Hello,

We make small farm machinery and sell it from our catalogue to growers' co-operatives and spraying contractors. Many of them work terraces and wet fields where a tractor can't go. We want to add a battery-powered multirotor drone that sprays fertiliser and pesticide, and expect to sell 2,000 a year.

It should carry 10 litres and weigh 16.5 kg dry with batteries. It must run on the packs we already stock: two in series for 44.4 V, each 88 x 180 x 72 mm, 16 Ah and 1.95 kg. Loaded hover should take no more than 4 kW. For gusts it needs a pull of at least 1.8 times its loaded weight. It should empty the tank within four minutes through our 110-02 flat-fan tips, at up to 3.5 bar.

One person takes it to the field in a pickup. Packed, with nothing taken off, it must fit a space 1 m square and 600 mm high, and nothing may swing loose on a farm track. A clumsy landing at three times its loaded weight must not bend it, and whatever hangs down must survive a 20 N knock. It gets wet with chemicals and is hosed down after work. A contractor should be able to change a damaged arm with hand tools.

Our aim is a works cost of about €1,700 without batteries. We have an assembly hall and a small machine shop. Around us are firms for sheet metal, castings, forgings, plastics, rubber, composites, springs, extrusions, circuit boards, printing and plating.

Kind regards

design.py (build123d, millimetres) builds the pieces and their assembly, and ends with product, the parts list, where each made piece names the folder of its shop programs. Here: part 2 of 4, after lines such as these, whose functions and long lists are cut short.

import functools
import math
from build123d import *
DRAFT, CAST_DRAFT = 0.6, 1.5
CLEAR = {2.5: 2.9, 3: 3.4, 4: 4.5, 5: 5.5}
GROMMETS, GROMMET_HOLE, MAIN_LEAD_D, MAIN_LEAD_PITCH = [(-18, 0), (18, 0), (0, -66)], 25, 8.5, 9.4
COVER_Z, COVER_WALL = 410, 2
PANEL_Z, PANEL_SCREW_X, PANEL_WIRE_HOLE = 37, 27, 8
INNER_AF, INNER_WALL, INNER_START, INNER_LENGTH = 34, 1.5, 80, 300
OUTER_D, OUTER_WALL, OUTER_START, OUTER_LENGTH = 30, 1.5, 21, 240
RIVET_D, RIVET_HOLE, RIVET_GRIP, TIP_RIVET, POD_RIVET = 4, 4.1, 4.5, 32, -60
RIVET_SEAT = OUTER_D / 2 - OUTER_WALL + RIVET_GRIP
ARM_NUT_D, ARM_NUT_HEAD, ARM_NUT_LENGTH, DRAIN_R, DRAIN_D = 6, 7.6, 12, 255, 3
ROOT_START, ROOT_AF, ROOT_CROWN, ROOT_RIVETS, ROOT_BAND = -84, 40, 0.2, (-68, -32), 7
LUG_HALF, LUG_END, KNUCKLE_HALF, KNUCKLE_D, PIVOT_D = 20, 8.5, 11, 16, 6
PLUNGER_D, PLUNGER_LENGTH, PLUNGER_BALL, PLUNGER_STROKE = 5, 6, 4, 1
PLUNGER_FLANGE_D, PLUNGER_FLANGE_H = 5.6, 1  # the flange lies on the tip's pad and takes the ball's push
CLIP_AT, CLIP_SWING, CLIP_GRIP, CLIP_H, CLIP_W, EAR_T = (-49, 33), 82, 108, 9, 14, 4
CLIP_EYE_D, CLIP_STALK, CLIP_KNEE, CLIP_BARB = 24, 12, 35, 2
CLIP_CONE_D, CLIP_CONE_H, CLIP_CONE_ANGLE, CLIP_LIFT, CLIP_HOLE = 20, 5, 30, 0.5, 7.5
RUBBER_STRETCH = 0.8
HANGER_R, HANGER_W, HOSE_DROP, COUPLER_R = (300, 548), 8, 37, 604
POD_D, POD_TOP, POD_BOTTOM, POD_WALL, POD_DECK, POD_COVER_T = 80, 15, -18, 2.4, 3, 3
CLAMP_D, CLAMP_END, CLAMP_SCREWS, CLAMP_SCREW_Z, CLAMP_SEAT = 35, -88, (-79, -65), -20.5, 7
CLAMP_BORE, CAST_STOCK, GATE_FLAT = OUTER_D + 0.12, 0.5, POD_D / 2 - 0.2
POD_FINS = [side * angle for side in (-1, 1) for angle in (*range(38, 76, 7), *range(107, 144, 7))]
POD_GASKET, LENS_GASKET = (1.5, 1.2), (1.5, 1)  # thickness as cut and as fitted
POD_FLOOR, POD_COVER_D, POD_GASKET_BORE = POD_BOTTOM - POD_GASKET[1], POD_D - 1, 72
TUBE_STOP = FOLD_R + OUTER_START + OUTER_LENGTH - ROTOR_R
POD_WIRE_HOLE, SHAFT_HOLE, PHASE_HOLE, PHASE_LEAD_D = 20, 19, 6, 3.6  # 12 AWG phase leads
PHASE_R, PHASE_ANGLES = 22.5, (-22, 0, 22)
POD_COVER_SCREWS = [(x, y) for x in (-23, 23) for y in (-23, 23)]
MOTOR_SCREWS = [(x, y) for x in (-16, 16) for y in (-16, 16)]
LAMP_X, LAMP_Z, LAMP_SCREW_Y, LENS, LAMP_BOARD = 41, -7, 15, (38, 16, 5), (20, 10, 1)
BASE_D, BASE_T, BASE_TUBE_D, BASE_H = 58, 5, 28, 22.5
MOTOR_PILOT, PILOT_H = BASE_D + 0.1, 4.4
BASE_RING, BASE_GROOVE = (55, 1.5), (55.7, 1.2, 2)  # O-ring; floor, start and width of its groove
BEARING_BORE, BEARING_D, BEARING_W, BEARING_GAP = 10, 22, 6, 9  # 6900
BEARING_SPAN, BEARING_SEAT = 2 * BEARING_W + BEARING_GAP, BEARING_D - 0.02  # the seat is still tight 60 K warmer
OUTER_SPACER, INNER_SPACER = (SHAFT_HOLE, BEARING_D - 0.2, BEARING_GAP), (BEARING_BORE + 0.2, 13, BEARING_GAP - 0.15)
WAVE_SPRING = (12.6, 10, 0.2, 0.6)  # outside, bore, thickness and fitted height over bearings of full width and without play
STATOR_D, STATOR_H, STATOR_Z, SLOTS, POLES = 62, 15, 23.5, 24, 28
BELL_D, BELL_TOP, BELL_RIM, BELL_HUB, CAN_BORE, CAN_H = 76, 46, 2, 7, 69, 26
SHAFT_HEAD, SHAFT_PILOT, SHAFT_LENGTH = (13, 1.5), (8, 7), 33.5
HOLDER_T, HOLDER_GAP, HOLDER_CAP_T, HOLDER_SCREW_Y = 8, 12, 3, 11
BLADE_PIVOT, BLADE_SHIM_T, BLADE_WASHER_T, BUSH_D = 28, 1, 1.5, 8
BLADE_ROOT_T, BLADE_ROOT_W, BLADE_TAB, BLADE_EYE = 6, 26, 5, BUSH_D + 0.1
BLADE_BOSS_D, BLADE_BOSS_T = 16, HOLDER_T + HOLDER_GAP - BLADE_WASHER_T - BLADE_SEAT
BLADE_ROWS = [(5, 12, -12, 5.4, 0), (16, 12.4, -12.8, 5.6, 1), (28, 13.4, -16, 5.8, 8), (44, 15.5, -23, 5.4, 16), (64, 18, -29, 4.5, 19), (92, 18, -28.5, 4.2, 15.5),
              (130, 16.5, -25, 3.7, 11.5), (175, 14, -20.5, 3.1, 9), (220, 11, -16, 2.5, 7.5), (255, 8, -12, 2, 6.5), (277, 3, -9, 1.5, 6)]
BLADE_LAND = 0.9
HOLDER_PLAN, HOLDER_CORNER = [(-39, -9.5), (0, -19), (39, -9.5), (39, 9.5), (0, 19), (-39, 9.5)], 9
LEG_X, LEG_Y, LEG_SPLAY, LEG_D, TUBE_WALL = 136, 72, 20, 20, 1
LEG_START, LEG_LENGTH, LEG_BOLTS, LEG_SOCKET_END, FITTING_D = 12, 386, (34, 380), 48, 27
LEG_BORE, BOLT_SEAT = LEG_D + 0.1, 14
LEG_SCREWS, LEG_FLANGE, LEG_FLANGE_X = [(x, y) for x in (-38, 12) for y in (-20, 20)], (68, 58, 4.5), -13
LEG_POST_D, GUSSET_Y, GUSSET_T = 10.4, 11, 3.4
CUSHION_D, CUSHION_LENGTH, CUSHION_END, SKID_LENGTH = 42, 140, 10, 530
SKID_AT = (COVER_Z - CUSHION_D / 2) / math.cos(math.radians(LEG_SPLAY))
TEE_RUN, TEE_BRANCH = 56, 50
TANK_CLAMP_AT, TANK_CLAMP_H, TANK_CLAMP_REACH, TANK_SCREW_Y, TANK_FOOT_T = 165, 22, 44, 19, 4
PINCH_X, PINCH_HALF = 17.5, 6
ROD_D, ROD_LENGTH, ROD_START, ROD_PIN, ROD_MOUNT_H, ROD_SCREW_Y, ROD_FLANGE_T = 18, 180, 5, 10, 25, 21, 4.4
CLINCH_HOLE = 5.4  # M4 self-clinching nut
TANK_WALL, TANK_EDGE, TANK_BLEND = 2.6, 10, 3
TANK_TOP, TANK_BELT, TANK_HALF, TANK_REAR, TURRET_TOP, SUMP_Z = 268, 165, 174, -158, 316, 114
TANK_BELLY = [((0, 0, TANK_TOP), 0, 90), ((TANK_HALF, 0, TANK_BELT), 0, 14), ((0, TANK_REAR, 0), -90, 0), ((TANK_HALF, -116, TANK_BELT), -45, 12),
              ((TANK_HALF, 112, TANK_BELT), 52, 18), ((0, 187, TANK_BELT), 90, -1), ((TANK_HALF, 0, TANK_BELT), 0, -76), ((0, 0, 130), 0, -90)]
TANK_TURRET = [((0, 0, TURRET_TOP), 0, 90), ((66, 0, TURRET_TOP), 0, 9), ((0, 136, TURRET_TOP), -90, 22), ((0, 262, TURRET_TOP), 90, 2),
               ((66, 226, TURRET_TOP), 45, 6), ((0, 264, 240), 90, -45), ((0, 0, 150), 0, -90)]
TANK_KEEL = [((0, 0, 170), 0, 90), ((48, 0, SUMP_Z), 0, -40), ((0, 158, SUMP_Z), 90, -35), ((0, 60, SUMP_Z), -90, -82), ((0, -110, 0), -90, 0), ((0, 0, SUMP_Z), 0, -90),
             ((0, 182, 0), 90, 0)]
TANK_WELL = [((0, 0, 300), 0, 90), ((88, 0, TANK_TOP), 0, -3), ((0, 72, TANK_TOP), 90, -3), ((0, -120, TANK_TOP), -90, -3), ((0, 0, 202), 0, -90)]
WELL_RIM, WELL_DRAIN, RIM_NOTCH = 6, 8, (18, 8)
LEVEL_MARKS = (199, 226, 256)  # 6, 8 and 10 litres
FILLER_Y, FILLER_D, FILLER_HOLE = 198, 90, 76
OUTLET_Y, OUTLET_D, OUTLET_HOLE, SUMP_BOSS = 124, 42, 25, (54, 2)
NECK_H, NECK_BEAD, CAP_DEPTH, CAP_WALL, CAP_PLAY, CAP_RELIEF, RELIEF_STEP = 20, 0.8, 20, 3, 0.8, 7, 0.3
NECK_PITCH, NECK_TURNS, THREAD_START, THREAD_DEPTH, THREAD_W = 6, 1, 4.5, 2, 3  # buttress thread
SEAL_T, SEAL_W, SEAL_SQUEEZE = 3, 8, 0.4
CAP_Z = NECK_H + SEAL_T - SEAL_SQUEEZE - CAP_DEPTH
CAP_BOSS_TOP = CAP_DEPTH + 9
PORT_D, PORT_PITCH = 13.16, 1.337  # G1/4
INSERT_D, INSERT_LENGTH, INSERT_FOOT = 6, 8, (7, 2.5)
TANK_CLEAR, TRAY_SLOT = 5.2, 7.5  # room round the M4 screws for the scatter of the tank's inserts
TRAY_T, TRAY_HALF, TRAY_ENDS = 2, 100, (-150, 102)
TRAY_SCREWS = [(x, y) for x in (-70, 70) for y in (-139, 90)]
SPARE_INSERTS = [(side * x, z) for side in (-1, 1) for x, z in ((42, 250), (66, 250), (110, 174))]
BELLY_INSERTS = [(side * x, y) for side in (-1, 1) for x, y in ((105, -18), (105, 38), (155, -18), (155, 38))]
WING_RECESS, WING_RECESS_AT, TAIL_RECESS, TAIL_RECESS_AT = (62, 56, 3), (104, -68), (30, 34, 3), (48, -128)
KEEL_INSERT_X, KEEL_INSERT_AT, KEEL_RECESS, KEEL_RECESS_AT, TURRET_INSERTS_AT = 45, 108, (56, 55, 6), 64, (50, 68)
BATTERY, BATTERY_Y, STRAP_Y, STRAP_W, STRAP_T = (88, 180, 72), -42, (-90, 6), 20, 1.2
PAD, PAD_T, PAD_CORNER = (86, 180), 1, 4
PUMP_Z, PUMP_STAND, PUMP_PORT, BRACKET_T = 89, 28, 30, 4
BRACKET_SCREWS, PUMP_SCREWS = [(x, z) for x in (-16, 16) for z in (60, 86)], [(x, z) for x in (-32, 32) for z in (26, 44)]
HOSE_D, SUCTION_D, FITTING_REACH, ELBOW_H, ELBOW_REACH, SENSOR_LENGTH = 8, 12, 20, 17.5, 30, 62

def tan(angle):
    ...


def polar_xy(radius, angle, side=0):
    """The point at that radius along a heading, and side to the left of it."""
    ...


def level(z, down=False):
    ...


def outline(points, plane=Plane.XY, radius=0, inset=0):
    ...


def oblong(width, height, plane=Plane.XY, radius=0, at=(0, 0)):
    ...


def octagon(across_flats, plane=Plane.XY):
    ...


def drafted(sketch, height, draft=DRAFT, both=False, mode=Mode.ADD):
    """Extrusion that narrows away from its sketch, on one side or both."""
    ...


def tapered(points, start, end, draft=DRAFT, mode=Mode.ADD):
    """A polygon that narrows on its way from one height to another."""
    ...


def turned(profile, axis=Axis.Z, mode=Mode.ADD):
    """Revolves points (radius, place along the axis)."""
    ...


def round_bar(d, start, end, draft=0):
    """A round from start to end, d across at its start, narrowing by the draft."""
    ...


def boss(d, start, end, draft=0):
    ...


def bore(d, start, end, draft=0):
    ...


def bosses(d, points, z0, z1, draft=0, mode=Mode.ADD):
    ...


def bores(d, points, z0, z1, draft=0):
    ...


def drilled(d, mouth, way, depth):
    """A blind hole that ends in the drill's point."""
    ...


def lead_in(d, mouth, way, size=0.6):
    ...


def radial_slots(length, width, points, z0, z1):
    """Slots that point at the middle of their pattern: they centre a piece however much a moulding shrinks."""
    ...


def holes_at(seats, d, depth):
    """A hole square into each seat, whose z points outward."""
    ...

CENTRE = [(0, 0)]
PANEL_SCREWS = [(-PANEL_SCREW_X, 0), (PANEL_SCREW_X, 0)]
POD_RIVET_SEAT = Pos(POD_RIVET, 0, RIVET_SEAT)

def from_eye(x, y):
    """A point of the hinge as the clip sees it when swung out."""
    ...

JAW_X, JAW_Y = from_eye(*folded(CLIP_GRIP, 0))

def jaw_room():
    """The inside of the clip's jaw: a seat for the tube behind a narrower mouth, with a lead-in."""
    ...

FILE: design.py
def make_arm_clip():
    knee, wall, foot = Vector(CLIP_KNEE, JAW_Y), ROOT_AF / 2, level(CLIP_LIFT)
    height, neck = CLIP_H - CLIP_LIFT, JAW_X - OUTER_D / 2 - CLIP_KNEE

    def along_stalk(at, z, down=False):
        return Plane(knee.normalized() * at + (0, 0, z), x_dir=knee, z_dir=(0, 0, -1 if down else 1))

    with BuildPart() as clip:
        with BuildSketch(Plane((JAW_X, JAW_Y, 0), x_dir=(1, 0, 0), z_dir=(0, 1, 0))):
            Circle(OUTER_D / 2 + 3)
            Polygon((0, -14.5), (13, -18), (13, 18), (0, 14.5), align=None)
        extrude(amount=CLIP_W, both=True)
        with BuildPart(mode=Mode.INTERSECT):
            drafted(oblong(60, CLIP_W, foot, at=(JAW_X, JAW_Y)), 22, 1, both=True)
        drafted(oblong(knee.length, CLIP_STALK, along_stalk(knee.length / 2, CLIP_LIFT)), height, 1)
        drafted(oblong(neck + 8, CLIP_W, foot, 3, (CLIP_KNEE + neck / 2 - 2, JAW_Y)), height, 1)
        bosses(CLIP_EYE_D, CENTRE, CLIP_LIFT, CLIP_H, 12)
        tapered([from_eye(CLIP_AT[0] + x, wall + y) for x, y in ((3, 3), (9, 0), (12.5, 0), (12.5, 8), (9, 13))], CLIP_LIFT, 4.5, 1)  # heel: the arm's pull presses it on the root
        for k in range(5):
            drafted(oblong(11.2, CLIP_STALK - 6, along_stalk(17.5 + 13.2 * k, CLIP_H, down=True), 1.2), height - 2.5, 1, mode=Mode.SUBTRACT)
        drafted(oblong(neck, CLIP_W - 6, level(CLIP_H, down=True), 1.2, (CLIP_KNEE + neck / 2 - 3.2, -JAW_Y)), height - 2.5, 1, mode=Mode.SUBTRACT)
        bores(CLIP_CONE_D, CENTRE, 0, CLIP_CONE_H + CLIP_LIFT, CLIP_CONE_ANGLE)
        bores(CLIP_HOLE, CENTRE, CLIP_H, 0, DRAFT)
        add(jaw_room(), mode=Mode.SUBTRACT)
    return clip.part


def make_hanger(on_inner_arm):
    with BuildPart() as hanger:
        with BuildSketch():
            with Locations((0, -HOSE_DROP / 2)):
                Rectangle(6, HOSE_DROP)
            with Locations((0, -HOSE_DROP)):
                Circle(HOSE_D / 2 + 3)
                Circle(HOSE_D / 2 + 0.4, mode=Mode.SUBTRACT)
            if on_inner_arm:
                add(octagon(INNER_AF + 5))
                add(octagon(INNER_AF - RUBBER_STRETCH), mode=Mode.SUBTRACT)
            else:
                Circle(OUTER_D / 2 + 2.5)
                Circle((OUTER_D - RUBBER_STRETCH) / 2, mode=Mode.SUBTRACT)
        extrude(amount=HANGER_W / 2, both=True)
    return hanger.part


def make_inner_hanger():
    return make_hanger(True)


def make_outer_hanger():
    return make_hanger(False)


# ---- Drive pod

PHASE_HOLES = [polar_xy(PHASE_R, angle) for angle in PHASE_ANGLES]


def pod_room():
    """The inside of the pod housing, less the columns for the cover's screws."""
    inside = POD_D / 2 - POD_WALL
    with BuildPart() as room:
        bosses(2 * inside, CENTRE, POD_BOTTOM, POD_TOP - POD_DECK, 2)
        fillet(room.faces().sort_by(Axis.Z)[-1].edges(), 1.5)
        for x, y in POD_COVER_SCREWS:
            drafted(oblong(16, 9, Plane((x, y, POD_TOP), x_dir=(x, y, 0), z_dir=(0, 0, -1)), 4, (3.7, 0)), POD_TOP - POD_BOTTOM, 2, mode=Mode.SUBTRACT)
    return room.part


def make_pod_housing(machined=True):
    radius, deck = POD_D / 2, POD_TOP - POD_DECK
    stock = 0 if machined else CAST_STOCK
    with BuildPart() as pod:
        turned([(0, POD_BOTTOM), (radius - 0.5, POD_BOTTOM), (radius, 0), (radius - 0.4, POD_TOP - 1), (radius - 1.4, POD_TOP), (BASE_D / 2 + 3.4, POD_TOP), (BASE_D / 2 + 2.4, POD_TOP + PILOT_H), (0, POD_TOP + PILOT_H)])
        turned([(0, CLAMP_END), (CLAMP_D / 2, CLAMP_END), (CLAMP_D / 2, 4.5 - radius), (CLAMP_D / 2 - 4, 6 - radius), (0, -radius + 6)], Axis.X)
        drafted(oblong(26, 17, level(-10, down=True), 2, (sum(CLAMP_SCREWS) / 2, 0)), 16, CAST_DRAFT)  # ears of the clamp
        drafted(oblong(LENS[0] + 2, LENS[1] + 3, Plane.YZ.offset(LAMP_X - 9), 3, (0, LAMP_Z)), 9, 3)  # seat of the lamp
        bosses(11, [(POD_RIVET, 0)], OUTER_D / 2, RIVET_SEAT, 10)
        for end in (POD_TOP - 3, POD_BOTTOM + 2):
            bosses(3, [polar_xy(radius - 0.5, angle) for angle in POD_FINS], 0, end, CAST_DRAFT)
        bore(5, (LAMP_X, 0, LAMP_Z), (LAMP_X - 7, 0, LAMP_Z), 3)
        add(pod_room(), mode=Mode.SUBTRACT)
        bosses(6.6, POD_COVER_SCREWS, POD_BOTTOM, POD_FLOOR, 3)  # centre the gasket, and limit its squeeze
        drafted(oblong(44, 3.6, level(-27), at=(CLAMP_END + 18, 0)), 15, CAST_DRAFT, mode=Mode.SUBTRACT)  # slit
        bores(MOTOR_PILOT - 2 * stock, CENTRE, POD_TOP + PILOT_H, POD_TOP + stock, 6 * stock)  # pilot of the motor base
        bores(SHAFT_HOLE, CENTRE, deck, POD_TOP + 1, 3)
        lead_in(MOTOR_PILOT, (0, 0, POD_TOP + PILOT_H), (0, 0, -1))
        bores(PHASE_HOLE - 0.8, PHASE_HOLES, deck, POD_TOP + 1, 3)
        bore(POD_WIRE_HOLE, (TUBE_STOP - 1, 0, 0), (-radius + 8, 0, 0), 3)
        lead_in(OUTER_D, (CLAMP_END, 0, 0), (1, 0, 0))
        if not machined:
            bore(OUTER_D - 0.6, (CLAMP_END, 0, 0), (TUBE_STOP - stock, 0, 0), 1)
            return pod.part
        bore(CLAMP_BORE, (CLAMP_END, 0, 0), (TUBE_STOP, 0, 0))
        split(bisect_by=Plane.XZ.offset(-GATE_FLAT))  # where the gate is milled off
        bores(CLEAR[3], MOTOR_SCREWS, deck - 1, POD_TOP)
        for x, y in POD_COVER_SCREWS:
            drilled(2.5, (x, y, POD_FLOOR), (0, 0, 1), 9)
        bores(3, POD_COVER_SCREWS, POD_FLOOR, POD_FLOOR + 7)
        holes_at([POD_RIVET_SEAT], RIVET_HOLE, RIVET_GRIP)
        for x in CLAMP_SCREWS:
            bore(8, (x, CLAMP_SEAT, CLAMP_SCREW_Z), (x, 12, CLAMP_SCREW_Z))
            bore(CLEAR[4], (x, 0, CLAMP_SCREW_Z), (x, 12, CLAMP_SCREW_Z))
            bore(4, (x, 0, CLAMP_SCREW_Z), (x, -12, CLAMP_SCREW_Z))
        for y in (-LAMP_SCREW_Y, LAMP_SCREW_Y):
            bore(2.5, (LAMP_X, y, LAMP_Z), (LAMP_X - 10, y, LAMP_Z))
    return pod.part


ROD_SCREWS = [(0, -ROD_SCREW_Y), (0, ROD_SCREW_Y)]
HOLDER_SCREWS = [(0, -HOLDER_SCREW_Y), (0, HOLDER_SCREW_Y)]
BLADE_PIVOTS = [(BLADE_PIVOT, 0), (-BLADE_PIVOT, 0)]
LENS_SCREWS = [(-LAMP_SCREW_Y, 0), (LAMP_SCREW_Y, 0)]
LENS_WINDOW = (LAMP_BOARD[0] + 1.5, LAMP_BOARD[1] + 1.5)


def make_pod_cover():
    with BuildPart() as cover:
        bosses(POD_COVER_D, CENTRE, 0, POD_COVER_T)
        bores(CLEAR[3], POD_COVER_SCREWS, 0, POD_COVER_T)
        bores(CLINCH_HOLE, ROD_SCREWS, 0, POD_COVER_T)
    return cover.part


def make_pod_gasket():
    with BuildPart() as gasket:
        bosses(POD_COVER_D, CENTRE, 0, POD_GASKET[0])
        bores(POD_GASKET_BORE, CENTRE, 0, POD_GASKET[0])
    return gasket.part


def make_lens_gasket():
    with BuildPart() as gasket:
        extrude(oblong(*LENS[:2], radius=3), LENS_GASKET[0])
        extrude(oblong(*LENS_WINDOW, radius=1), LENS_GASKET[0], mode=Mode.SUBTRACT)
        bores(CLEAR[2.5], LENS_SCREWS, 0, LENS_GASKET[0])
    return gasket.part


def lens_room():
    with BuildPart() as room:
        drafted(oblong(*LENS_WINDOW, radius=1), LENS[2] - 1.5, 2)
    return room.part


def make_lamp_lens():
    with BuildPart() as lens:
        drafted(oblong(*LENS[:2], radius=3), LENS[2], 3)
        fillet(lens.faces().sort_by(Axis.Z)[-1].edges(), 1)
        add(lens_room(), mode=Mode.SUBTRACT)
        for x, _ in LENS_SCREWS:
            drafted(oblong(10, 5.6, level(LENS[2], down=True), 2.4, (x + math.copysign(2.3, x), 0)), LENS[2] - 2, 2, mode=Mode.SUBTRACT)
        bores(CLEAR[2.5], LENS_SCREWS, 0, 2)
    return lens.part


def make_lamp_board():
    with BuildPart() as board:
        extrude(oblong(*LAMP_BOARD[:2]), LAMP_BOARD[2])
    return board.part


STATOR_SEAT, STATOR_SHOULDER_D = STATOR_Z - POD_TOP, 32


def make_motor_base():
    flange, seat, (floor, start, width) = BASE_D / 2, BEARING_SEAT / 2, BASE_GROOVE
    with BuildPart() as base:
        turned([(seat + 0.4, 0), (flange - 0.4, 0), (flange, 0.4), (flange, BASE_T), (STATOR_SHOULDER_D / 2, BASE_T), (STATOR_SHOULDER_D / 2, STATOR_SEAT),
                (BASE_TUBE_D / 2, STATOR_SEAT), (BASE_TUBE_D / 2, BASE_H - 0.5), (BASE_TUBE_D / 2 - 0.5, BASE_H), (SHAFT_HOLE / 2, BASE_H), (SHAFT_HOLE / 2, BEARING_SPAN),
                (seat, BEARING_SPAN), (seat, 0.4)])  # one seat for both 6900 bearings
        turned([(floor / 2, start), (flange, start), (flange, start + width), (floor / 2, start + width)], mode=Mode.SUBTRACT)
        bores(3, MOTOR_SCREWS, 0, BASE_T)
        bores(PHASE_HOLE, PHASE_HOLES, 0, BASE_T)
    return base.part


def make_bearing_spacer():
    return make_sleeve(*OUTER_SPACER)


def make_inner_spacer():
    return make_sleeve(*INNER_SPACER)


# Bell and shaft are measured down from the bell's top face
BELL_DEPTH = BELL_TOP - POD_TOP - BEARING_SPAN - WAVE_SPRING[-1]
BELL_SCREWS = [polar_xy(HOLDER_SCREW_Y, angle) for angle in range(0, 360, 90)]
BELL_UNDERSIDE = [(6.7, -BELL_DEPTH), (6.7, -BELL_HUB), (15, -BELL_HUB), (18, -4), (CAN_BORE / 2 - 0.43, -4), (CAN_BORE / 2 - 0.03, -3.6), (CAN_BORE / 2 - 0.03, -BELL_RIM), (BELL_D / 2, -BELL_RIM)]
GROOVE_D, GROOVE_W, CIRCLIP_T = 9.6, 1.1, 1  # DIN 471, 10 x 1
GROOVE_Z = POD_TOP - BELL_TOP + GROOVE_W - CIRCLIP_T
JOURNAL_D, PRESS_D = BEARING_BORE - 0.01, BEARING_BORE + 0.02  # the journal slides through the bearings, and the wave spring preloads them


def make_motor_bell():
    with BuildPart() as bell:
        turned([(0, -BELL_DEPTH), *BELL_UNDERSIDE, (BELL_D / 2, -0.8), (BELL_D / 2 - 0.8, 0), (0, 0)])
        bores(BEARING_BORE, CENTRE, -BELL_DEPTH, 0)
        bores(SHAFT_HEAD[0] + 1, CENTRE, -SHAFT_HEAD[1], 0)
        bores(4, BELL_SCREWS, -BELL_HUB, 0)
    return bell.part


def make_motor_shaft():
    (head_d, head_t), (pilot_d, pilot_h), journal = SHAFT_HEAD, SHAFT_PILOT, JOURNAL_D / 2
    with BuildPart() as shaft:
        turned([(0, -SHAFT_LENGTH), (journal - 0.4, -SHAFT_LENGTH), (journal, 0.4 - SHAFT_LENGTH), (journal, GROOVE_Z - GROOVE_W), (GROOVE_D / 2, GROOVE_Z - GROOVE_W), (GROOVE_D / 2, GROOVE_Z),
                (journal, GROOVE_Z), (journal, -BELL_DEPTH), (PRESS_D / 2, 1 - BELL_DEPTH), (PRESS_D / 2, -head_t), (head_d / 2, -head_t), (head_d / 2, 0), (pilot_d / 2 - 0.03, 0),
                (pilot_d / 2 - 0.03, pilot_h - 0.6), (pilot_d / 2 - 0.63, pilot_h), (0, pilot_h)])
    return shaft.part


def make_blade_holder():
    with BuildPart() as holder:
        extrude(outline(HOLDER_PLAN, radius=HOLDER_CORNER), HOLDER_T)
        bores(SHAFT_PILOT[0], CENTRE, 0, HOLDER_T)
        lead_in(SHAFT_PILOT[0], (0, 0, 0), (0, 0, 1), 0.4)
        bores(CLEAR[4], HOLDER_SCREWS, 0, HOLDER_T)
        bores(5, BLADE_PIVOTS, 0, HOLDER_T)
    return holder.part


def make_holder_cap():
    with BuildPart() as cap:
        extrude(outline(HOLDER_PLAN, radius=HOLDER_CORNER), HOLDER_CAP_T)
        bores(SHAFT_PILOT[0], CENTRE, 0, HOLDER_CAP_T)
        bores(CLEAR[4], HOLDER_SCREWS, 0, HOLDER_CAP_T)
        bores(5.2, BLADE_PIVOTS, 0, HOLDER_CAP_T)
    return cap.part


def blade_section(x, lead, trail, thickness, pitch):
    """A cambered aerofoil with a land at each edge, for the mould's parting."""
    fullness = ((0, 0), (0.06, 0.55), (0.16, 0.87), (0.32, 1), (0.55, 0.83), (0.8, 0.42), (1, 0))
    upper = 0.5 + min(pitch, 6) / 20

    def side(share, land):
        return [(y := lead + (trail - lead) * chord, y * tan(pitch) + land + share * full * (thickness - BLADE_LAND)) for chord, full in fullness]

    back, face = side(upper, BLADE_LAND / 2), side(upper - 1, -BLADE_LAND / 2)
    with BuildSketch(Plane.YZ.offset(x)) as section:
        with BuildLine():
            Spline(*back)
            Line(back[-1], face[-1])
            Spline(*reversed(face))
            Line(face[0], back[0])
        make_face()
    return section.sketch


@functools.cache
def make_blade_ccw(machined=True):
    """At 6200 rpm a blade pulls 2.1 kN: 17 MPa on the section through its eye."""
    half = BLADE_BOSS_T / 2
    with BuildPart() as blade:
        drafted(oblong(BLADE_ROOT_W + BLADE_TAB, BLADE_ROOT_W, radius=BLADE_ROOT_W / 2 - 2, at=(BLADE_TAB / 2, 0)), BLADE_ROOT_T / 2, 1, both=True)
        loft([blade_section(*row) for row in BLADE_ROWS])
        for side in (-1, 1):
            bosses(BLADE_BOSS_D, CENTRE, 0, side * half, 5)
            bores(BLADE_EYE - 0.3, CENTRE, side * half, 0, DRAFT)
        if machined:
            bores(BLADE_EYE, CENTRE, -half, half)
    return blade.part


def make_blade_cw(machined=True):
    with BuildPart() as blade:
        add(make_blade_ccw(machined))
        mirror(about=Plane.XZ, mode=Mode.REPLACE)
    return blade.part


# ---- Landing gear and drop rods

FLANGE_TOP = Plane(Rot(0, LEG_SPLAY, 0))  # level, seen from a leg
LEG_END = LEG_START + LEG_LENGTH


def leg_gussets():
    """Two cheeks carry the leg's moment out to the screws."""
    inner, outer = (FLANGE_TOP.from_local_coords((LEG_FLANGE_X + side * (LEG_FLANGE[0] / 2 - 4), 0)) for side in (-1, 1))
    with BuildPart() as gussets:
        for side in (-1, 1):
            drafted(oblong(2 * LEG_FLANGE[0], GUSSET_T, level(inner.Z, down=True), at=(0, side * GUSSET_Y)), inner.Z + LEG_SOCKET_END)
        cheek = [(inner.X, inner.Z), (inner.X + 0.5, inner.Z - 9), (-6, 2 - LEG_SOCKET_END), (6, 2 - LEG_SOCKET_END), (outer.X - 0.5, outer.Z - 9), (outer.X, outer.Z)]
        extrude(outline(cheek, Plane.XZ), FITTING_D, both=True, mode=Mode.INTERSECT)
    return gussets.part


def leg_socket_coring():
    return round_bar(LEG_D - 1.6, (0, 0, -LEG_START), (0, 0, 8), -8)


def make_leg_socket(machined=True):
    with BuildPart() as socket:
        bosses(FITTING_D + 0.6, CENTRE, 8, -LEG_SOCKET_END, DRAFT)
        drafted(oblong(2 * (BOLT_SEAT + (LEG_BOLTS[0] + 4) * tan(DRAFT)), 11, level(8, down=True)), LEG_SOCKET_END + 4)  # flats for the bolt
        add(leg_gussets())
        split(bisect_by=FLANGE_TOP, keep=Keep.BOTTOM)
        (width, length, thickness), middle = LEG_FLANGE, (LEG_FLANGE_X, 0)
        loft([oblong(width, length, FLANGE_TOP, 8, middle), Pos(0, 0, -thickness / math.cos(math.radians(LEG_SPLAY))) * oblong(width - 0.15, length - 0.15, FLANGE_TOP, 8, middle)], ruled=True)
        fillet([edge for face in socket.faces().filter_by(FLANGE_TOP).group_by(Axis(FLANGE_TOP.location))[0] for wire in face.inner_wires() for edge in wire.edges() if abs(edge.center().Y) > GUSSET_Y + 1], 2)
        bores(LEG_D - 0.6, CENTRE, -LEG_SOCKET_END, -LEG_START, DRAFT)
        add(leg_socket_coring(), mode=Mode.SUBTRACT)
        lead_in(LEG_D, (0, 0, -LEG_SOCKET_END), (0, 0, 1))
        if machined:
            drilled(LEG_BORE, (0, 0, -LEG_SOCKET_END), (0, 0, 1), LEG_SOCKET_END - LEG_START)
            bore(4.2, (-20, 0, -LEG_BOLTS[0]), (20, 0, -LEG_BOLTS[0]))
            add([FLANGE_TOP.location * round_bar(CLEAR[4], (x, y, 1), (x, y, -thickness - 1)) for x, y in LEG_SCREWS], mode=Mode.SUBTRACT)
    return socket.part


def make_tube(d, wall, length, holes=(), hole_d=4.2):
    """A tube that hangs from its origin, cross-drilled along x."""
    with BuildPart() as tube:
        bosses(d, CENTRE, 0, -length)
        bores(d - 2 * wall, CENTRE, 0, -length)
        for at in holes:
            bore(hole_d, (-d, 0, -at), (d, 0, -at))
    return tube.part


LEG_TUBE = (LEG_D, TUBE_WALL, LEG_LENGTH, [at - LEG_START for at in LEG_BOLTS], 4.2)
SKID_TUBE = (LEG_D, TUBE_WALL, SKID_LENGTH, [SKID_LENGTH / 2 - LEG_Y, SKID_LENGTH / 2 + LEG_Y], 4.2)
ROD_TUBE = (ROD_D, 1, ROD_LENGTH, [ROD_PIN, ROD_LENGTH - ROD_PIN], 3)


def make_leg():
    return make_tube(*LEG_TUBE)


def make_skid():
    return make_tube(*SKID_TUBE)


def make_drop_rod():
    return make_tube(*ROD_TUBE)


TEE_BOLTS, TEE_FLOOR = [(0, 0), (0, SKID_AT - LEG_BOLTS[1])], SKID_AT - LEG_END


def make_skid_tee(machined=True):
    """The skid runs along x, the leg along y."""
    with BuildPart() as tee:
        boss(FITTING_D, (-TEE_RUN / 2, 0, 0), (TEE_RUN / 2, 0, 0))
        boss(FITTING_D - 0.6, (0, 0, 0), (0, TEE_BRANCH, 0))
        drafted(outline([(2 - TEE_RUN / 2, 11), (TEE_RUN / 2 - 2, 11), (11, TEE_BRANCH - 10), (-11, TEE_BRANCH - 10)]), 1.5, 3, both=True)  # gussets
        for side in (-1, 1):
            bosses(11, TEE_BOLTS, 0, side * BOLT_SEAT, 2)
        for side in (-1, 1):
            bore(LEG_D - 0.6, (side * TEE_RUN / 2, 0, 0), (0, 0, 0), DRAFT)
            lead_in(LEG_D, (side * TEE_RUN / 2, 0, 0), (-side, 0, 0))
        bore(LEG_D - 0.6, (0, TEE_BRANCH, 0), (0, TEE_FLOOR, 0), DRAFT)
        bore(LEG_D - 5, (0, TEE_FLOOR, 0), (0, 0, 0), DRAFT)
        lead_in(LEG_D, (0, TEE_BRANCH, 0), (0, -1, 0))
        if machined:
            bore(LEG_BORE, (-TEE_RUN / 2, 0, 0), (TEE_RUN / 2, 0, 0))
            drilled(LEG_BORE, (0, TEE_BRANCH, 0), (0, -1, 0), TEE_BRANCH - TEE_FLOOR)
            bores(4.2, TEE_BOLTS, -BOLT_SEAT, BOLT_SEAT)
    return tee.part


def make_skid_cushion():
    radius = CUSHION_D / 2
    grooves = [point for x in (16, 26, 36) for point in ((radius, x - 2), (radius - 1.5, x), (radius, x + 2))]
    with BuildPart() as cushion:
        turned([(0, 0), (radius, 0), *grooves, (radius, CUSHION_LENGTH - 22), (radius - 6, CUSHION_LENGTH), (0, CUSHION_LENGTH)], Axis.X)
        fillet(cushion.faces().sort_by(Axis.X)[0].edges(), 9)
        bore(LEG_D - RUBBER_STRETCH, (CUSHION_LENGTH, 0, 0), (CUSHION_END, 0, 0))
    return cushion.part


def make_tank_clamp(machined=True):
    half, foot = TANK_CLAMP_H / 2, TANK_FOOT_T - TANK_CLAMP_REACH
    with BuildPart() as clamp:
        drafted(oblong(TANK_FOOT_T, 2 * TANK_SCREW_Y + 14, radius=1, at=(foot - TANK_FOOT_T / 2, 0)), half)
        drafted(outline([(foot - 1, -12), (-6, -9), (-6, 9), (foot - 1, 12)]), half)
        drafted(oblong(14, 2 * PINCH_HALF, radius=2, at=(PINCH_X - 1, 0)), half)
        drafted(outline([(foot, -9), (-8, -6.5), (-8, 6.5), (foot, 9)], level(half, down=True), 1), half - 1.25, mode=Mode.SUBTRACT)
        bosses(FITTING_D, CENTRE, 0, half, DRAFT)
        drafted(oblong(20, 2.4, level(half, down=True), at=(PINCH_X, 0)), half, mode=Mode.SUBTRACT)  # slit
        bores(LEG_D - 0.6, CENTRE, half, 0, DRAFT)
        lead_in(LEG_D, (0, 0, half), (0, 0, -1))
        mirror(about=Plane.XY)
        if machined:
            bores(LEG_D, CENTRE, -half, half)
            bore(CLEAR[4], (PINCH_X, -8, 0), (PINCH_X, 8, 0))
            for y in (-TANK_SCREW_Y, TANK_SCREW_Y):
                bore(TANK_CLEAR, (-TANK_CLAMP_REACH - 1, y, 0), (foot + 1, y, 0))
    return clamp.part


def make_rod_mount(machined=True):
    with BuildPart() as mount:
        drafted(oblong(28, 2 * ROD_SCREW_Y + 12, level(0, down=True), 11), ROD_FLANGE_T, 2)
        bosses(ROD_D + 6.5, CENTRE, 0, -ROD_MOUNT_H, 1)
        bores(CLEAR[4], ROD_SCREWS, 0, -ROD_FLANGE_T, -1)
        bores(ROD_D - 0.6, CENTRE, -ROD_MOUNT_H, -ROD_START, DRAFT)
        bores(ROD_D - 1.6, CENTRE, -ROD_START, 0, 1)
        lead_in(ROD_D, (0, 0, -ROD_MOUNT_H), (0, 0, 1))
        if machined:
            drilled(ROD_D + 0.1, (0, 0, -ROD_MOUNT_H), (0, 0, 1), ROD_MOUNT_H - ROD_START)
            bore(3, (0, -15, -ROD_START - ROD_PIN), (0, 15, -ROD_START - ROD_PIN))
    return mount.part


# ---- Tank

def faceted(facets, inset):
    """A convex body bounded by the facets and their mirror images, with round edges."""
    with BuildPart() as body:
        Box(900, 900, 900)
        for (x, y, z), heading, rise in facets:
            normal = Vector(*polar_xy(math.cos(math.radians(rise)), heading), math.sin(math.radians(rise)))
            for side in (-1, 1) if x else (1,):
                split(bisect_by=Plane((side * x, y, z), z_dir=(side * normal.X, normal.Y, normal.Z)).offset(-inset), keep=Keep.BOTTOM)
        fillet(body.edges(), TANK_EDGE - inset)
    return body.part


LEGS = [Rot(0, 0, turn) * Pos(LEG_X, y, COVER_Z) * Rot(0, -LEG_SPLAY, 0) for turn in (0, 180) for y in (-LEG_Y, LEG_Y)]


# The sloping undersides of keel and turret, z pointing outward and y toward the tail
KEEL_FACE, TURRET_FACE = (Pos(at) * Rot(90 - rise if heading < 0 else rise - 90, 0, 0) for at, heading, rise in (TANK_KEEL[3], TANK_TURRET[5]))
FILLER, OUTLET = Pos(0, FILLER_Y, TURRET_TOP), Pos(0, OUTLET_Y, SUMP_Z - SUMP_BOSS[1]) * Rot(180, 0, 0)


def underside(x, y):
    """A place on the tank's V bottom, z pointing outward."""
    slope = 90 + TANK_BELLY[-2][2]
    return Pos(x, y, TANK_BELT - (TANK_HALF - abs(x)) * tan(slope)) * Rot(0, math.copysign(180 - slope, x), 0)


KEEL_POCKET = KEEL_FACE * Pos(0, KEEL_RECESS_AT)
WING_POCKETS, TAIL_POCKETS = ([underside(side * x, y) for side in (-1, 1)] for x, y in (WING_RECESS_AT, TAIL_RECESS_AT))


def neck_body(thread, inset):
    radius, blend, top = thread / 2 - THREAD_DEPTH - inset, 1.5 + 0.6 * max(inset, 0), NECK_H - NECK_BEAD - inset
    with BuildPart() as neck:
        turned([(0, -6), (radius + blend + 0.5, -6), (radius + blend + 0.5, -inset - 0.5), (radius, blend - inset), (radius, top), (0, top)])
    return neck.part


def well_drain(inset):
    """A tube from the well's floor to the keel, which also ties the two together."""
    foot, top = (KEEL_POCKET * Pos(0, 0, -KEEL_RECESS[2])).position, TANK_WELL[-1][0][2]
    radius, flare = WELL_DRAIN / 2 + inset, 2 - 0.6 * inset
    low, high = foot.Z + inset + flare, top - inset - flare
    with BuildPart() as drain:
        turned([(0, low - flare - 2), (radius + flare + 2, low - flare - 2), (radius, low), (radius + 4, high), (radius + flare + 5, high + flare + 1), (0, high + flare + 1)], Axis((0, foot.Y, 0), (0, 0, 1)))
    return drain.part


@functools.cache
def tank_body(inset=0.0):
    """The tank's skin, or what lies inset inside it: belly, filler turret and keel, with a groove behind each leg."""
    floor, half = -TANK_CLAMP_REACH, TANK_SCREW_Y + 8
    groove = [(floor, -half), (floor + 16, -half - 16), (floor + 40, -half - 16), (floor + 40, half + 16), (floor + 16, half + 16), (floor, half)]
    notch = [(side * (RIM_NOTCH[0] / 2 + up), TANK_TOP - RIM_NOTCH[1] + up) for side, up in ((-1, 25), (-1, 0), (1, 0), (1, 25))]
    with BuildPart() as body:
        add(faceted(TANK_BELLY, inset))
        add(faceted(TANK_KEEL, inset))
        belly, turret = body.part, faceted(TANK_TURRET, inset)
        add(turret)
        fillet(new_edges(belly, turret, combined=body.part), TANK_BLEND + inset)
        whole, well = body.part, faceted(TANK_WELL, -inset)
        add(well, mode=Mode.SUBTRACT)
        fillet(new_edges(whole, well, combined=body.part), WELL_RIM - inset)
        extrude(outline(notch, Plane.YZ, inset=-inset), TANK_HALF, both=True, mode=Mode.SUBTRACT)
        for places, (width, length, depth) in (([KEEL_POCKET], KEEL_RECESS), (WING_POCKETS, WING_RECESS), (TAIL_POCKETS, TAIL_RECESS)):
            for place in places:
                mouth = Plane(place * Pos(0, 0, 0.5 - inset) * Rot(180, 0, 0))
                drafted(oblong(width + inset / 2, length + inset / 2, mouth), depth + 0.5, 60, mode=Mode.SUBTRACT)
        add(well_drain(inset), mode=Mode.SUBTRACT)
        bosses(SUMP_BOSS[0] + 2 - 0.8 * inset, [(0, OUTLET_Y)], SUMP_Z + inset + 1, SUMP_Z - SUMP_BOSS[1] + inset, 45)
        add([FILLER * neck_body(FILLER_D, inset), OUTLET * neck_body(OUTLET_D, inset)])
        for leg in LEGS:
            extrude(outline(groove, Plane(leg), inset=-inset), -LEG_LENGTH, mode=Mode.SUBTRACT)
    return body.part


# Seats of the tank's inserts, z pointing outward
TRAY_SEATS = [Pos(x, y, TANK_TOP) for x, y in TRAY_SCREWS]
CLAMP_SEATS = [leg * Pos(-TANK_CLAMP_REACH, y, -TANK_CLAMP_AT) * Rot(0, 90, 0) for leg in LEGS for y in (-TANK_SCREW_Y, TANK_SCREW_Y)]
BRACKET_SEATS = [Pos(x, TANK_REAR, PUMP_Z + z) * Rot(90, 0, 0) for x, z in BRACKET_SCREWS]
SPARE_SEATS = [*(Pos(x, TANK_REAR, z) * Rot(90, 0, 0) for x, z in SPARE_INSERTS),
               *(underside(x, y) for x, y in BELLY_INSERTS), *(pocket * Pos(0, 0, -TAIL_RECESS[2]) for pocket in TAIL_POCKETS),
               *(face * Pos(side * KEEL_INSERT_X, y) for side in (-1, 1) for face, places in ((KEEL_FACE, [KEEL_INSERT_AT]), (TURRET_FACE, TURRET_INSERTS_AT)) for y in places)]
INSERT_SEATS = TRAY_SEATS + CLAMP_SEATS + BRACKET_SEATS + SPARE_SEATS


def helix_halves(section, turns):
    """Half turns of a right-hand thread. The section's points are (radius, height)."""
    with BuildPart() as half:
        sweep(outline(section, Plane.XZ), Edge.make_helix(NECK_PITCH, NECK_PITCH / 2, section[0][0], (0, 0, section[0][1])), is_frenet=True)
    return [Pos(0, 0, k * NECK_PITCH / 2) * Rot(0, 0, 180 * k) * half.part for k in range(round(2 * turns))]


def neck_detail(thread):
    """The thread of a neck, and the narrow bead that its seal lies on."""
    root, top = thread / 2 - THREAD_DEPTH, NECK_H - NECK_BEAD
    ridge = [(root - 0.4, THREAD_START), (thread / 2, THREAD_START), (thread / 2, THREAD_START + 1.4), (root - 0.4, THREAD_START + THREAD_W - 0.2)]
    with BuildPart() as bead:
        turned([(root - 2.8, top), (root - 0.4, top), (root - 1.2, NECK_H), (root - 2, NECK_H)])
    return [bead.part, *helix_halves(ridge, NECK_TURNS)]

def tank_skin():
    """All that the mould and the inserts standing in it enclose."""
    lean = TANK_BELLY[1][2]
    with BuildPart() as skin:
        add(tank_body())
        for place, thread in ((FILLER, FILLER_D), (OUTLET, OUTLET_D)):
            add([place * detail for detail in neck_detail(thread)])
        add([round_bar(1.6, (x, -10, z), (x, 10, z)) for z in LEVEL_MARKS for side in (-1, 1) for x in [side * (TANK_HALF - (z - TANK_BELT) * tan(lean))]])
        add([seat * insert_body() for seat in INSERT_SEATS], mode=Mode.SUBTRACT)
    return skin.part


def tank_room():
    """The inside. The wall runs unbroken over the back of each insert."""
    radius, depth = INSERT_FOOT[0] / 2 + TANK_WALL, INSERT_LENGTH + TANK_WALL
    with BuildPart() as cover:
        turned([(0, -1), (radius + 2.6, -1), (radius, -3.5), (radius + 0.4, -5.2), (radius + 0.4, 2.6 - depth), (radius - 0.2, 1.3 - depth), (radius - 1.6, -depth), (0, -depth)])
    with BuildPart() as room:
        add(tank_body(TANK_WALL))
        add([seat * cover.part for seat in INSERT_SEATS], mode=Mode.SUBTRACT)
    return room.part


def make_tank():
    with BuildPart() as tank:
        add(tank_skin())
        add(tank_room(), mode=Mode.SUBTRACT)
        add([place * round_bar(d, (0, 0, NECK_H), (0, 0, NECK_H - 6)) for place, d in ((FILLER, FILLER_HOLE), (OUTLET, OUTLET_HOLE))], mode=Mode.SUBTRACT)
    return tank.part


def make_cap(thread, lobe_d, spokes, machined):
    """A lobed screw cap with a G1/4 port in its middle. Its seal snaps into the relief behind the thread."""
    radius, top = thread / 2, CAP_DEPTH + CAP_WALL
    major, start = radius + CAP_PLAY / 2, THREAD_START - CAP_Z - NECK_PITCH
    minor = major - THREAD_DEPTH
    with BuildPart() as cap:
        bosses(thread + 2 * CAP_WALL, CENTRE, 0, top + (3 if spokes else 0), 1)
        bosses(lobe_d, [polar_xy(radius + 4.5 - lobe_d / 2, angle) for angle in range(0, 360, 30)], 0, top - 1, 1)
        if spokes:
            bores(thread - 2, CENTRE, top + 3, top, 20)
        for angle in spokes:
            drafted(oblong(radius, 5, Plane(Pos(0, 0, top) * Rot(0, 0, angle)), at=(radius / 2 + 1, 0)), 2.8, 10)
        bosses(21, CENTRE, top, CAP_BOSS_TOP, 2)
        bores(2 * minor - 0.2, CENTRE, 0, CAP_DEPTH, DRAFT)
        bores(10.5, CENTRE, CAP_BOSS_TOP, CAP_DEPTH, 1)
        if machined:
            bores(2 * minor, CENTRE, 0, CAP_DEPTH)
            bores(seal_size(thread)[0], CENTRE, CAP_DEPTH - CAP_RELIEF, CAP_DEPTH - RELIEF_STEP)
            for groove in helix_halves([(minor - 0.4, start), (major, start), (major, start + THREAD_W), (minor - 0.4, start + THREAD_W)], 3):
                add(groove, mode=Mode.SUBTRACT)
            bores(PORT_D, CENTRE, CAP_DEPTH, CAP_BOSS_TOP)
    return cap.part


def make_filler_cap(machined=True):
    return make_cap(FILLER_D, 20, (30, 150, 270), machined)


def make_outlet_cap(machined=True):
    return make_cap(OUTLET_D, 9, (), machined)


def seal_size(thread):
    """Outside and bore: the seal fills the cap's relief."""
    outside = thread + CAP_PLAY + 0.2
    return outside, outside - 2 * SEAL_W


def make_seal(thread):
    return make_sleeve(*reversed(seal_size(thread)), SEAL_T)


def make_filler_seal():
    return make_seal(FILLER_D)


def make_outlet_seal():
    return make_seal(OUTLET_D)


def make_battery_plate():
    rear, front = TRAY_ENDS
    right = [(22, rear - 14), (36, rear), (TRAY_HALF, rear), (TRAY_HALF, front)]
    with BuildPart() as plate:
        with BuildSketch():
            add(outline(right + [(-x, y) for x, y in reversed(right)], radius=8))
            with Locations(*[(x, y) for x in (0, *(side * (BATTERY[0] + step) for side in (-1, 1) for step in (1, -9))) for y in (*STRAP_Y, BATTERY_Y)]):
                SlotOverall(STRAP_W + 7, 4.5, rotation=90, mode=Mode.SUBTRACT)
            with Locations((0, rear - 2)):
                Circle(5, mode=Mode.SUBTRACT)
            for side in (-1, 1):
                with Locations(*[(side * 44, rear + 42 + 19 * k) for k in range(10)]):
                    SlotOverall(60, 8, rotation=side * 22, mode=Mode.SUBTRACT)
        extrude(amount=TRAY_T)
        radial_slots(TRAY_SLOT, TANK_CLEAR, TRAY_SCREWS, 0, TRAY_T)
    return plate.part


def make_battery_pad():
    with BuildPart() as pad:
        extrude(oblong(*PAD, radius=PAD_CORNER), PAD_T)
    return pad.part


def make_pump_bracket():
    right = [(39, 18), (39, 52), (27, 60), (27, 95)]
    with BuildPart() as bracket:
        extrude(outline(right + [(-x, y) for x, y in reversed(right)], radius=4), BRACKET_T)
        bores(TANK_CLEAR, BRACKET_SCREWS, 0, BRACKET_T)
        bores(4, PUMP_SCREWS, 0, BRACKET_T)
    return bracket.part


# ---- Standard parts

KEY = {2.5: 2, 3: 2.5, 4: 3, 5: 4}


def hex_socket(across_flats, top, depth):
    extrude(outline([polar_xy(across_flats / 2, angle, across_flats / 2 * tan(30)) for angle in range(0, 360, 60)], level(top)), -depth, mode=Mode.SUBTRACT)


def shank(d, length):
    return [(0, -length), (0.38 * d, -length), (d / 2, 0.12 * d - length), (d / 2, 0)]


def make_cap_screw(d, length):
    head = (1.5 * d + 1) / 2
    with BuildPart() as screw:
        turned([*shank(d, length), (head, 0), (head, 0.9 * d), (head - 0.1 * d, d), (0, d)])
        hex_socket(KEY[d], d, 0.55 * d)
    return screw.part


def make_button_screw(d, length):
    head = min(0.95 * d, d / 2 + 2.25)
    with BuildPart() as screw:
        with BuildSketch(Plane.XZ):
            with BuildLine():
                Polyline((0.39 * d, 0.55 * d), (0, 0.55 * d), *shank(d, length), (head, 0), (head, 0.08 * d))
                RadiusArc((head, 0.08 * d), (0.39 * d, 0.55 * d), -1.1 * d)
            make_face()
        revolve()
        hex_socket(0.62 * d, 0.55 * d, 0.33 * d)
    return screw.part


def make_tapping_screw(d, length):
    with BuildPart() as screw:
        turned([(0, -length), (0.1 * d, -length), (d / 2, 0.8 * d - length), (d / 2, 0), (0.95 * d, 0), (0.95 * d, 0.48 * d), (0.62 * d, 0.83 * d), (0, 0.83 * d)])
        for size in ((d, 0.2 * d), (0.2 * d, d)):
            extrude(oblong(*size, level(0.83 * d)), -0.45 * d, mode=Mode.SUBTRACT)
    return screw.part


def make_lock_nut(d):
    flats, body, height = {4: (7, 3.2, 5), 5: (8, 4.7, 6.2), 6: (10, 5.2, 7)}[d]
    with BuildPart() as nut:
        with BuildSketch():
            RegularPolygon(flats / 2, 6, major_radius=False)
        extrude(amount=body)
        bosses(flats - 0.4, CENTRE, body, height, 15)
        bores(d, CENTRE, 0, height)
    return nut.part


def make_sleeve(inside, outside, height):
    with BuildPart() as sleeve:
        bosses(outside, CENTRE, 0, height)
        bores(inside, CENTRE, 0, height)
    return sleeve.part


def make_hinge_pin():
    top, radius = 2 * LUG_HALF, PIVOT_D / 2 - 0.02
    with BuildPart() as screw:
        turned([*shank(5, 9.5), (radius, 0), (radius, top), (5, top), (5, top + 4), (4.5, top + 4.5), (0, top + 4.5)])
        hex_socket(3, top + 4.5, 2.4)
    return screw.part


def make_circlip():
    with BuildPart() as ring:
        with BuildSketch():
            with Locations((0, 0.36)):
                Circle(6.24)
            with Locations((-2.7, -5.6), (2.7, -5.6)):
                RectangleRounded(3, 3.6, 1)
            with Locations((-2.7, -6), (2.7, -6)):
                Circle(0.75, mode=Mode.SUBTRACT)
            Circle(GROOVE_D / 2, mode=Mode.SUBTRACT)
            Rectangle(2.4, 10, align=(Align.CENTER, Align.MAX), mode=Mode.SUBTRACT)
        extrude(amount=CIRCLIP_T)
    return ring.part


def make_disc_spring(outside, inside, thickness, fitted):
    with BuildPart() as spring:
        turned([(inside / 2, fitted - thickness), (outside / 2, 0), (outside / 2, thickness), (inside / 2, fitted)])
    return spring.part


def make_wave_spring():
    outside, inside, thickness, fitted = WAVE_SPRING

    def wave(d):
        return Edge.make_spline([(*polar_xy(d / 2, angle), (fitted - thickness) * (1 + math.cos(math.radians(3 * angle))) / 2) for angle in range(0, 360, 10)], periodic=True)

    with BuildPart() as spring:
        extrude(Face.make_surface_from_curves(wave(inside), wave(outside)), thickness, dir=(0, 0, 1))
    return spring.part


def make_o_ring(inside, cord):
    with BuildPart() as ring:
        Torus((inside + cord) / 2, cord / 2)
    return ring.part


def make_blind_rivet():
    """As set, with its closed end swollen behind the work."""
    shank_r, back = RIVET_D / 2, -RIVET_GRIP
    with BuildPart() as rivet:
        turned([(0, back - 3.5), (shank_r, back - 3.5), (2.8, back - 1.6), (2.8, back - 0.3), (shank_r, back), (shank_r, 0), (4, 0), (4, 0.4), (2.2, 1.2), (1.1, 1.3), (1.1, 0), (0, 0)])
    return rivet.part


def make_rivet_nut():
    """As set: a countersunk head, and a bulb behind the arm's wall."""
    body, head, back = ARM_NUT_D / 2, ARM_NUT_HEAD / 2, -INNER_WALL
    with BuildPart() as nut:
        turned([(0, -ARM_NUT_LENGTH), (body - 0.8, -ARM_NUT_LENGTH), (body, 0.8 - ARM_NUT_LENGTH), (body, back - 1.4), (4.2, back - 1), (4.2, back), (body, back), (body, body - head), (head, 0),
                (2.3, 0), (2.3, -3), (2, -3), (2, 1 - ARM_NUT_LENGTH), (0, 1 - ARM_NUT_LENGTH)])
    return nut.part


def make_plunger_body():
    with BuildPart() as body:
        bosses(PLUNGER_D + 0.05, CENTRE, 0, -PLUNGER_LENGTH)
        bosses(PLUNGER_FLANGE_D, CENTRE, 0, -PLUNGER_FLANGE_H)
        bores(PLUNGER_BALL + 0.1, CENTRE, -0.1, -PLUNGER_BALL)
        bores(PLUNGER_BALL - 0.4, CENTRE, 0, -0.1)
    return body.part


def make_plunger_ball():
    with BuildPart() as ball:
        Sphere(PLUNGER_BALL / 2)
    return ball.part


def make_clinch_nut():
    shank_r = CLINCH_HOLE / 2 + 0.02
    with BuildPart() as nut:
        turned([(2, -1.4), (shank_r, -1.4), (shank_r, 0), (3.95, 0), (3.95, 2), (2.7, 2), (2.7, 7), (0, 7), (0, 6), (2, 6)])
    return nut.part


def make_spring_pin():
    with BuildPart() as pin:
        boss(3, (-12, 0, 0), (12, 0, 0))
        chamfer(pin.edges().filter_by(GeomType.CIRCLE), 0.3)
        bore(1.8, (-12, 0, 0), (12, 0, 0))
        extrude(oblong(24, 0.3), 2, mode=Mode.SUBTRACT)
    return pin.part


def make_grommet(lead_d, leads):
    """Its membrane is pierced for the leads, and grips them."""
    with BuildPart() as grommet:
        seat = GROMMET_HOLE / 2
        turned([(0, 0), (9.5, 0), (9.5, -2), (15.5, -2), (15.5, 0), (seat, 0), (seat, COVER_WALL), (15.5, COVER_WALL), (15.5, COVER_WALL + 2), (9.5, COVER_WALL + 2), (9.5, 1), (0, 1)])
        bores(lead_d, leads, 0, 1)
    return grommet.part


def make_phase_bush():
    """A ribbed seal for one lead."""
    lead, rib = PHASE_LEAD_D / 2, PHASE_HOLE / 2 + 0.2
    with BuildPart() as bush:
        turned([(lead, 0), *(corner for z in (1, 2.5, 4) for corner in ((rib - 0.5, z - 0.7), (rib, z - 0.2), (rib, z + 0.2))), (rib - 0.5, BASE_T), (lead, BASE_T)])
    return bush.part


@functools.cache
def insert_body():
    """Its hexagon foot keeps it from turning or pulling out."""
    with BuildPart() as body:
        bosses(INSERT_D, CENTRE, 0, -INSERT_LENGTH)
        with BuildSketch(level(-INSERT_LENGTH)):
            RegularPolygon(INSERT_FOOT[0] / 2, 6, major_radius=False)
        extrude(amount=INSERT_FOOT[1])
    return body.part


def make_tank_insert():
    with BuildPart() as insert:
        add(insert_body())
        bores(4, CENTRE, 0, 1.5 - INSERT_LENGTH)
    return insert.part


# ---- Bought units

SLOT_ANGLES = [360 * k / SLOTS for k in range(SLOTS)]


def make_stator():
    with BuildPart() as stator:
        bosses(37, CENTRE, 0, STATOR_H)
        tooth = [(17, -1.2), (29.6, -1.2), (29.6, -3), (STATOR_D / 2 - 0.15, -3), (STATOR_D / 2 - 0.15, 3), (29.6, 3), (29.6, 1.2), (17, 1.2)]
        extrude([outline(tooth, Plane(Rot(0, 0, angle))).face() for angle in SLOT_ANGLES], STATOR_H)
        bores(BASE_TUBE_D + 0.05, CENTRE, 0, STATOR_H)
    return stator.part


def make_windings():
    with BuildPart() as coil:
        extrude(outline([(19, -2.3), (29.4, -3.5), (29.4, 3.5), (19, 2.3)], level(-2)), STATOR_H + 4)
        extrude(oblong(70, 2.4), STATOR_H, mode=Mode.SUBTRACT)
    with BuildPart() as windings:
        add([Rot(0, 0, angle) * coil.part for angle in SLOT_ANGLES])
        turned([(26, -2.6), (29, -2.6), (29, -1), (26, -1)])  # the wires that link the coils
    return windings.part


def make_rotor_can():
    with BuildPart() as can:
        bosses(BELL_D, CENTRE, -BELL_RIM, -CAN_H)
        bores(CAN_BORE, CENTRE, -BELL_RIM, -CAN_H)
        with Locations((0, 0, -5.6)), PolarLocations(BELL_D / 2, 10):
            Box(12, 16, 1.8, mode=Mode.SUBTRACT)  # vents
    return can.part


def make_magnet_ring():
    with BuildPart() as magnets:
        bosses(CAN_BORE - 0.05, CENTRE, 0, STATOR_H)
        bores(STATOR_D + 1, CENTRE, 0, STATOR_H)
        with PolarLocations(STATOR_D / 2, POLES):
            Box(5.4, 1.2, 3 * STATOR_H, mode=Mode.SUBTRACT)
    return magnets.part


def make_module(length, width, height, ports=(), ribs=0):
    """A cased electronic unit. ports: the ends (-1, 1) that have a keyed socket."""
    with BuildPart() as module:
        extrude(oblong(length, width, radius=3), height)
        chamfer(module.faces().sort_by(Axis.Z)[-1].edges(), 1)
        for end in ports:
            extrude(oblong(2, width - 10, level(height / 2 - 3), at=(end * length / 2, 0)), 6, mode=Mode.SUBTRACT)
        if ribs:
            with Locations((0, 0, height)), GridLocations(length / (ribs + 2), width, ribs, 2):
                Box(3, 6, 4, mode=Mode.SUBTRACT)
    return module.part


def make_puck():
    with BuildPart() as puck:
        bosses(54, CENTRE, 0, 15)
        fillet(puck.faces().sort_by(Axis.Z)[-1].edges(), 7)
        turned([(17, 14.5), (18, 14.5), (18, 15), (17, 15)], mode=Mode.SUBTRACT)  # ring of its status light
        boss(8, (0, -20, 5), (0, -31, 5))
    return puck.part


def make_camera():
    with BuildPart() as camera:
        drafted(oblong(108, 36, radius=16), 30, 3)
        loft([oblong(84, 30, Plane.XZ.offset(-16), at=(0, 15)), oblong(58, 20, Plane.XZ.offset(-22), at=(0, 12))], ruled=True)  # hood
        bosses(20, CENTRE, 30, 38, 4)
        bores(14, CENTRE, 38, 36.5, 30)
        bores(21, [(-36, 0), (36, 0)], 30, 25, 35)  # lamps
        bores(3, PANEL_SCREWS, 0, 8)
        bores(PANEL_WIRE_HOLE, CENTRE, 0, 3)  # socket
    return camera.part


def make_vent(stem_d, stem, head_d, head, passage, panel=0):
    with BuildPart() as vent:
        turned([(passage / 2, -stem), (stem_d / 2 - 0.7, -stem), (stem_d / 2, 0.7 - stem), (stem_d / 2, 0), (head_d / 2, 0), (head_d / 2, head - 1), (head_d / 2 - 2, head), (0, head), (0, head - 1), (passage / 2, head - 1)])
        if panel:
            turned([(stem_d / 2 - 0.7, -stem), (stem_d / 2 + 0.8, -panel), (stem_d / 2 - 0.7, -panel)])  # barb
        for angle in (0, 60, 120):
            bore(1.6, (*polar_xy(-head_d, angle), head / 2 - 0.3), (*polar_xy(head_d, angle), head / 2 - 0.3))
    return vent.part


def make_plug_half(width, length, height, nose=0, cup=0):
    """Half of a keyed XT connector: with the nose that enters, or the cup that takes it. Plus lies at the square end, +y, and minus at the bevelled one."""
    def keyed(inset, z):
        x, y = width / 2, length / 2
        return outline([(x, y), (-x, y), (-x, x / 2 - y), (-x / 2, -y), (x / 2, -y), (x, x / 2 - y)], level(z), inset=inset)

    with BuildPart() as half:
        extrude(keyed(0, 0), height)
        if nose:
            extrude(keyed(0.8, 0), -nose)
        if cup:
            extrude(keyed(0.8, height), -cup, mode=Mode.SUBTRACT)
    return half.part


def make_battery():
    with BuildPart() as battery:
        extrude(oblong(*BATTERY[:2]), BATTERY[2])
        fillet(battery.edges(), 5)
    return battery.part


def make_strap():
    width, height = 2 * BATTERY[0], BATTERY[2] + TRAY_T + PAD_T
    with BuildPart() as strap:
        for grow, mode in ((STRAP_T, Mode.ADD), (0, Mode.SUBTRACT)):
            with BuildSketch(Plane.XZ) as loop:
                with Locations((0, height / 2)):
                    Rectangle(width + 2 * grow, height + 2 * grow)
                fillet(loop.vertices().group_by(Axis.Y)[-1], 5 + grow)
            extrude(amount=STRAP_W / 2, both=True, mode=mode)
        extrude(oblong(110, STRAP_W, level(height + STRAP_T), at=(20, 0)), 2 * STRAP_T)  # the hook-and-loop lap
    return strap.part


def make_tether():
    """One ring lies round the filler's neck, the other turns on the boss of its cap."""
    reach, top, thickness = FILLER_D / 2 + 10, CAP_Z + CAP_BOSS_TOP - 3, 1.5
    with BuildPart() as tether:
        with BuildSketch(Plane.YZ):
            for grow, mode in ((0, Mode.ADD), (-thickness, Mode.SUBTRACT)):
                with Locations((0, (top + thickness) / 2)):
                    RectangleRounded(2 * (reach + grow), top + thickness + 2 * grow, 8 + grow, mode=mode)
        extrude(amount=5, both=True)
        split(bisect_by=Plane.XZ, keep=Keep.BOTTOM)
        for d, z in ((FILLER_D - 0.6, 0), (21.4, top)):
            bosses(d + 8, CENTRE, z, z + thickness)
            bores(d, CENTRE, z, z + thickness)
    return tether.part


def make_pump():
    """Upright, about its port axis; the foot faces +y."""
    with BuildPart() as pump:
        extrude(oblong(44, 44, level(-25), 12), 44)
        extrude(oblong(58, 50, level(19), 10), 32)
        extrude(oblong(52, 48, level(51), 14), 47)
        fillet(pump.faces().sort_by(Axis.Z)[-1].edges(), 3)
        extrude(oblong(76, 4, level(19), at=(0, PUMP_STAND - 2)), 32)
        boss(20, (-PUMP_PORT, 0, 0), (PUMP_PORT, 0, 0))
        bosses(5.5, [(x, y) for x in (-23, 23) for y in (-18, 18)], 19, 16)
        for x, z in PUMP_SCREWS:
            bore(CLEAR[4], (x, PUMP_STAND, z), (x, PUMP_STAND - 4, z))
            bore(8.4, (x, PUMP_STAND - 4, z), (x, -PUMP_STAND, z))
        for side in (-1, 1):
            bore(PORT_D, (side * PUMP_PORT, 0, 0), (side * (PUMP_PORT - 10), 0, 0))
        bore(8, (-PUMP_PORT, 0, 0), (PUMP_PORT, 0, 0))
        bores(34, CENTRE, -6, 16)  # chambers under the diaphragm
        turned([(0, 22), (4.03, 22), (4.03, 27), (17, 27), (17, 42), (4.03, 42), (4.03, 55), (13.5, 55), (13.5, 85), (4.03, 85), (4.03, 93), (0, 93)], mode=Mode.SUBTRACT)
        bore(2.5, (0, 0, 34), (0, -PUMP_STAND, 34))  # breather
    return pump.part


def make_pump_rotor():
    with BuildPart() as rotor:
        bosses(8, CENTRE, 22.1, 92.9)
        bosses(26, CENTRE, 56, 84)
        bosses(24, [(2, 0)], 30, 38)  # eccentric
    return rotor.part


def push_in_port(hose, start, end):
    way = (Vector(end) - Vector(start)).normalized()
    boss(hose + 7, start, Vector(end) - 3 * way)
    boss(hose + 2, start, end)
    boss(hose + 6, Vector(end) - 2 * way, end)


def make_elbow():
    with BuildPart() as elbow:
        with BuildSketch():
            RegularPolygon(8, 6, major_radius=False)
        extrude(amount=5.5)
        bosses(PORT_D, CENTRE, -7, 0)
        bosses(20, CENTRE, 5.5, ELBOW_H + 11)
        fillet(elbow.faces().sort_by(Axis.Z)[-1].edges(), 1)
        push_in_port(SUCTION_D, (0, 0, ELBOW_H), (ELBOW_REACH, 0, ELBOW_H))
        bores(8.4, CENTRE, -7, ELBOW_H + 5)
        bore(8, (0, 0, ELBOW_H), (ELBOW_REACH, 0, ELBOW_H))
        bore(SUCTION_D + 0.2, (8, 0, ELBOW_H), (ELBOW_REACH, 0, ELBOW_H))
    return elbow.part
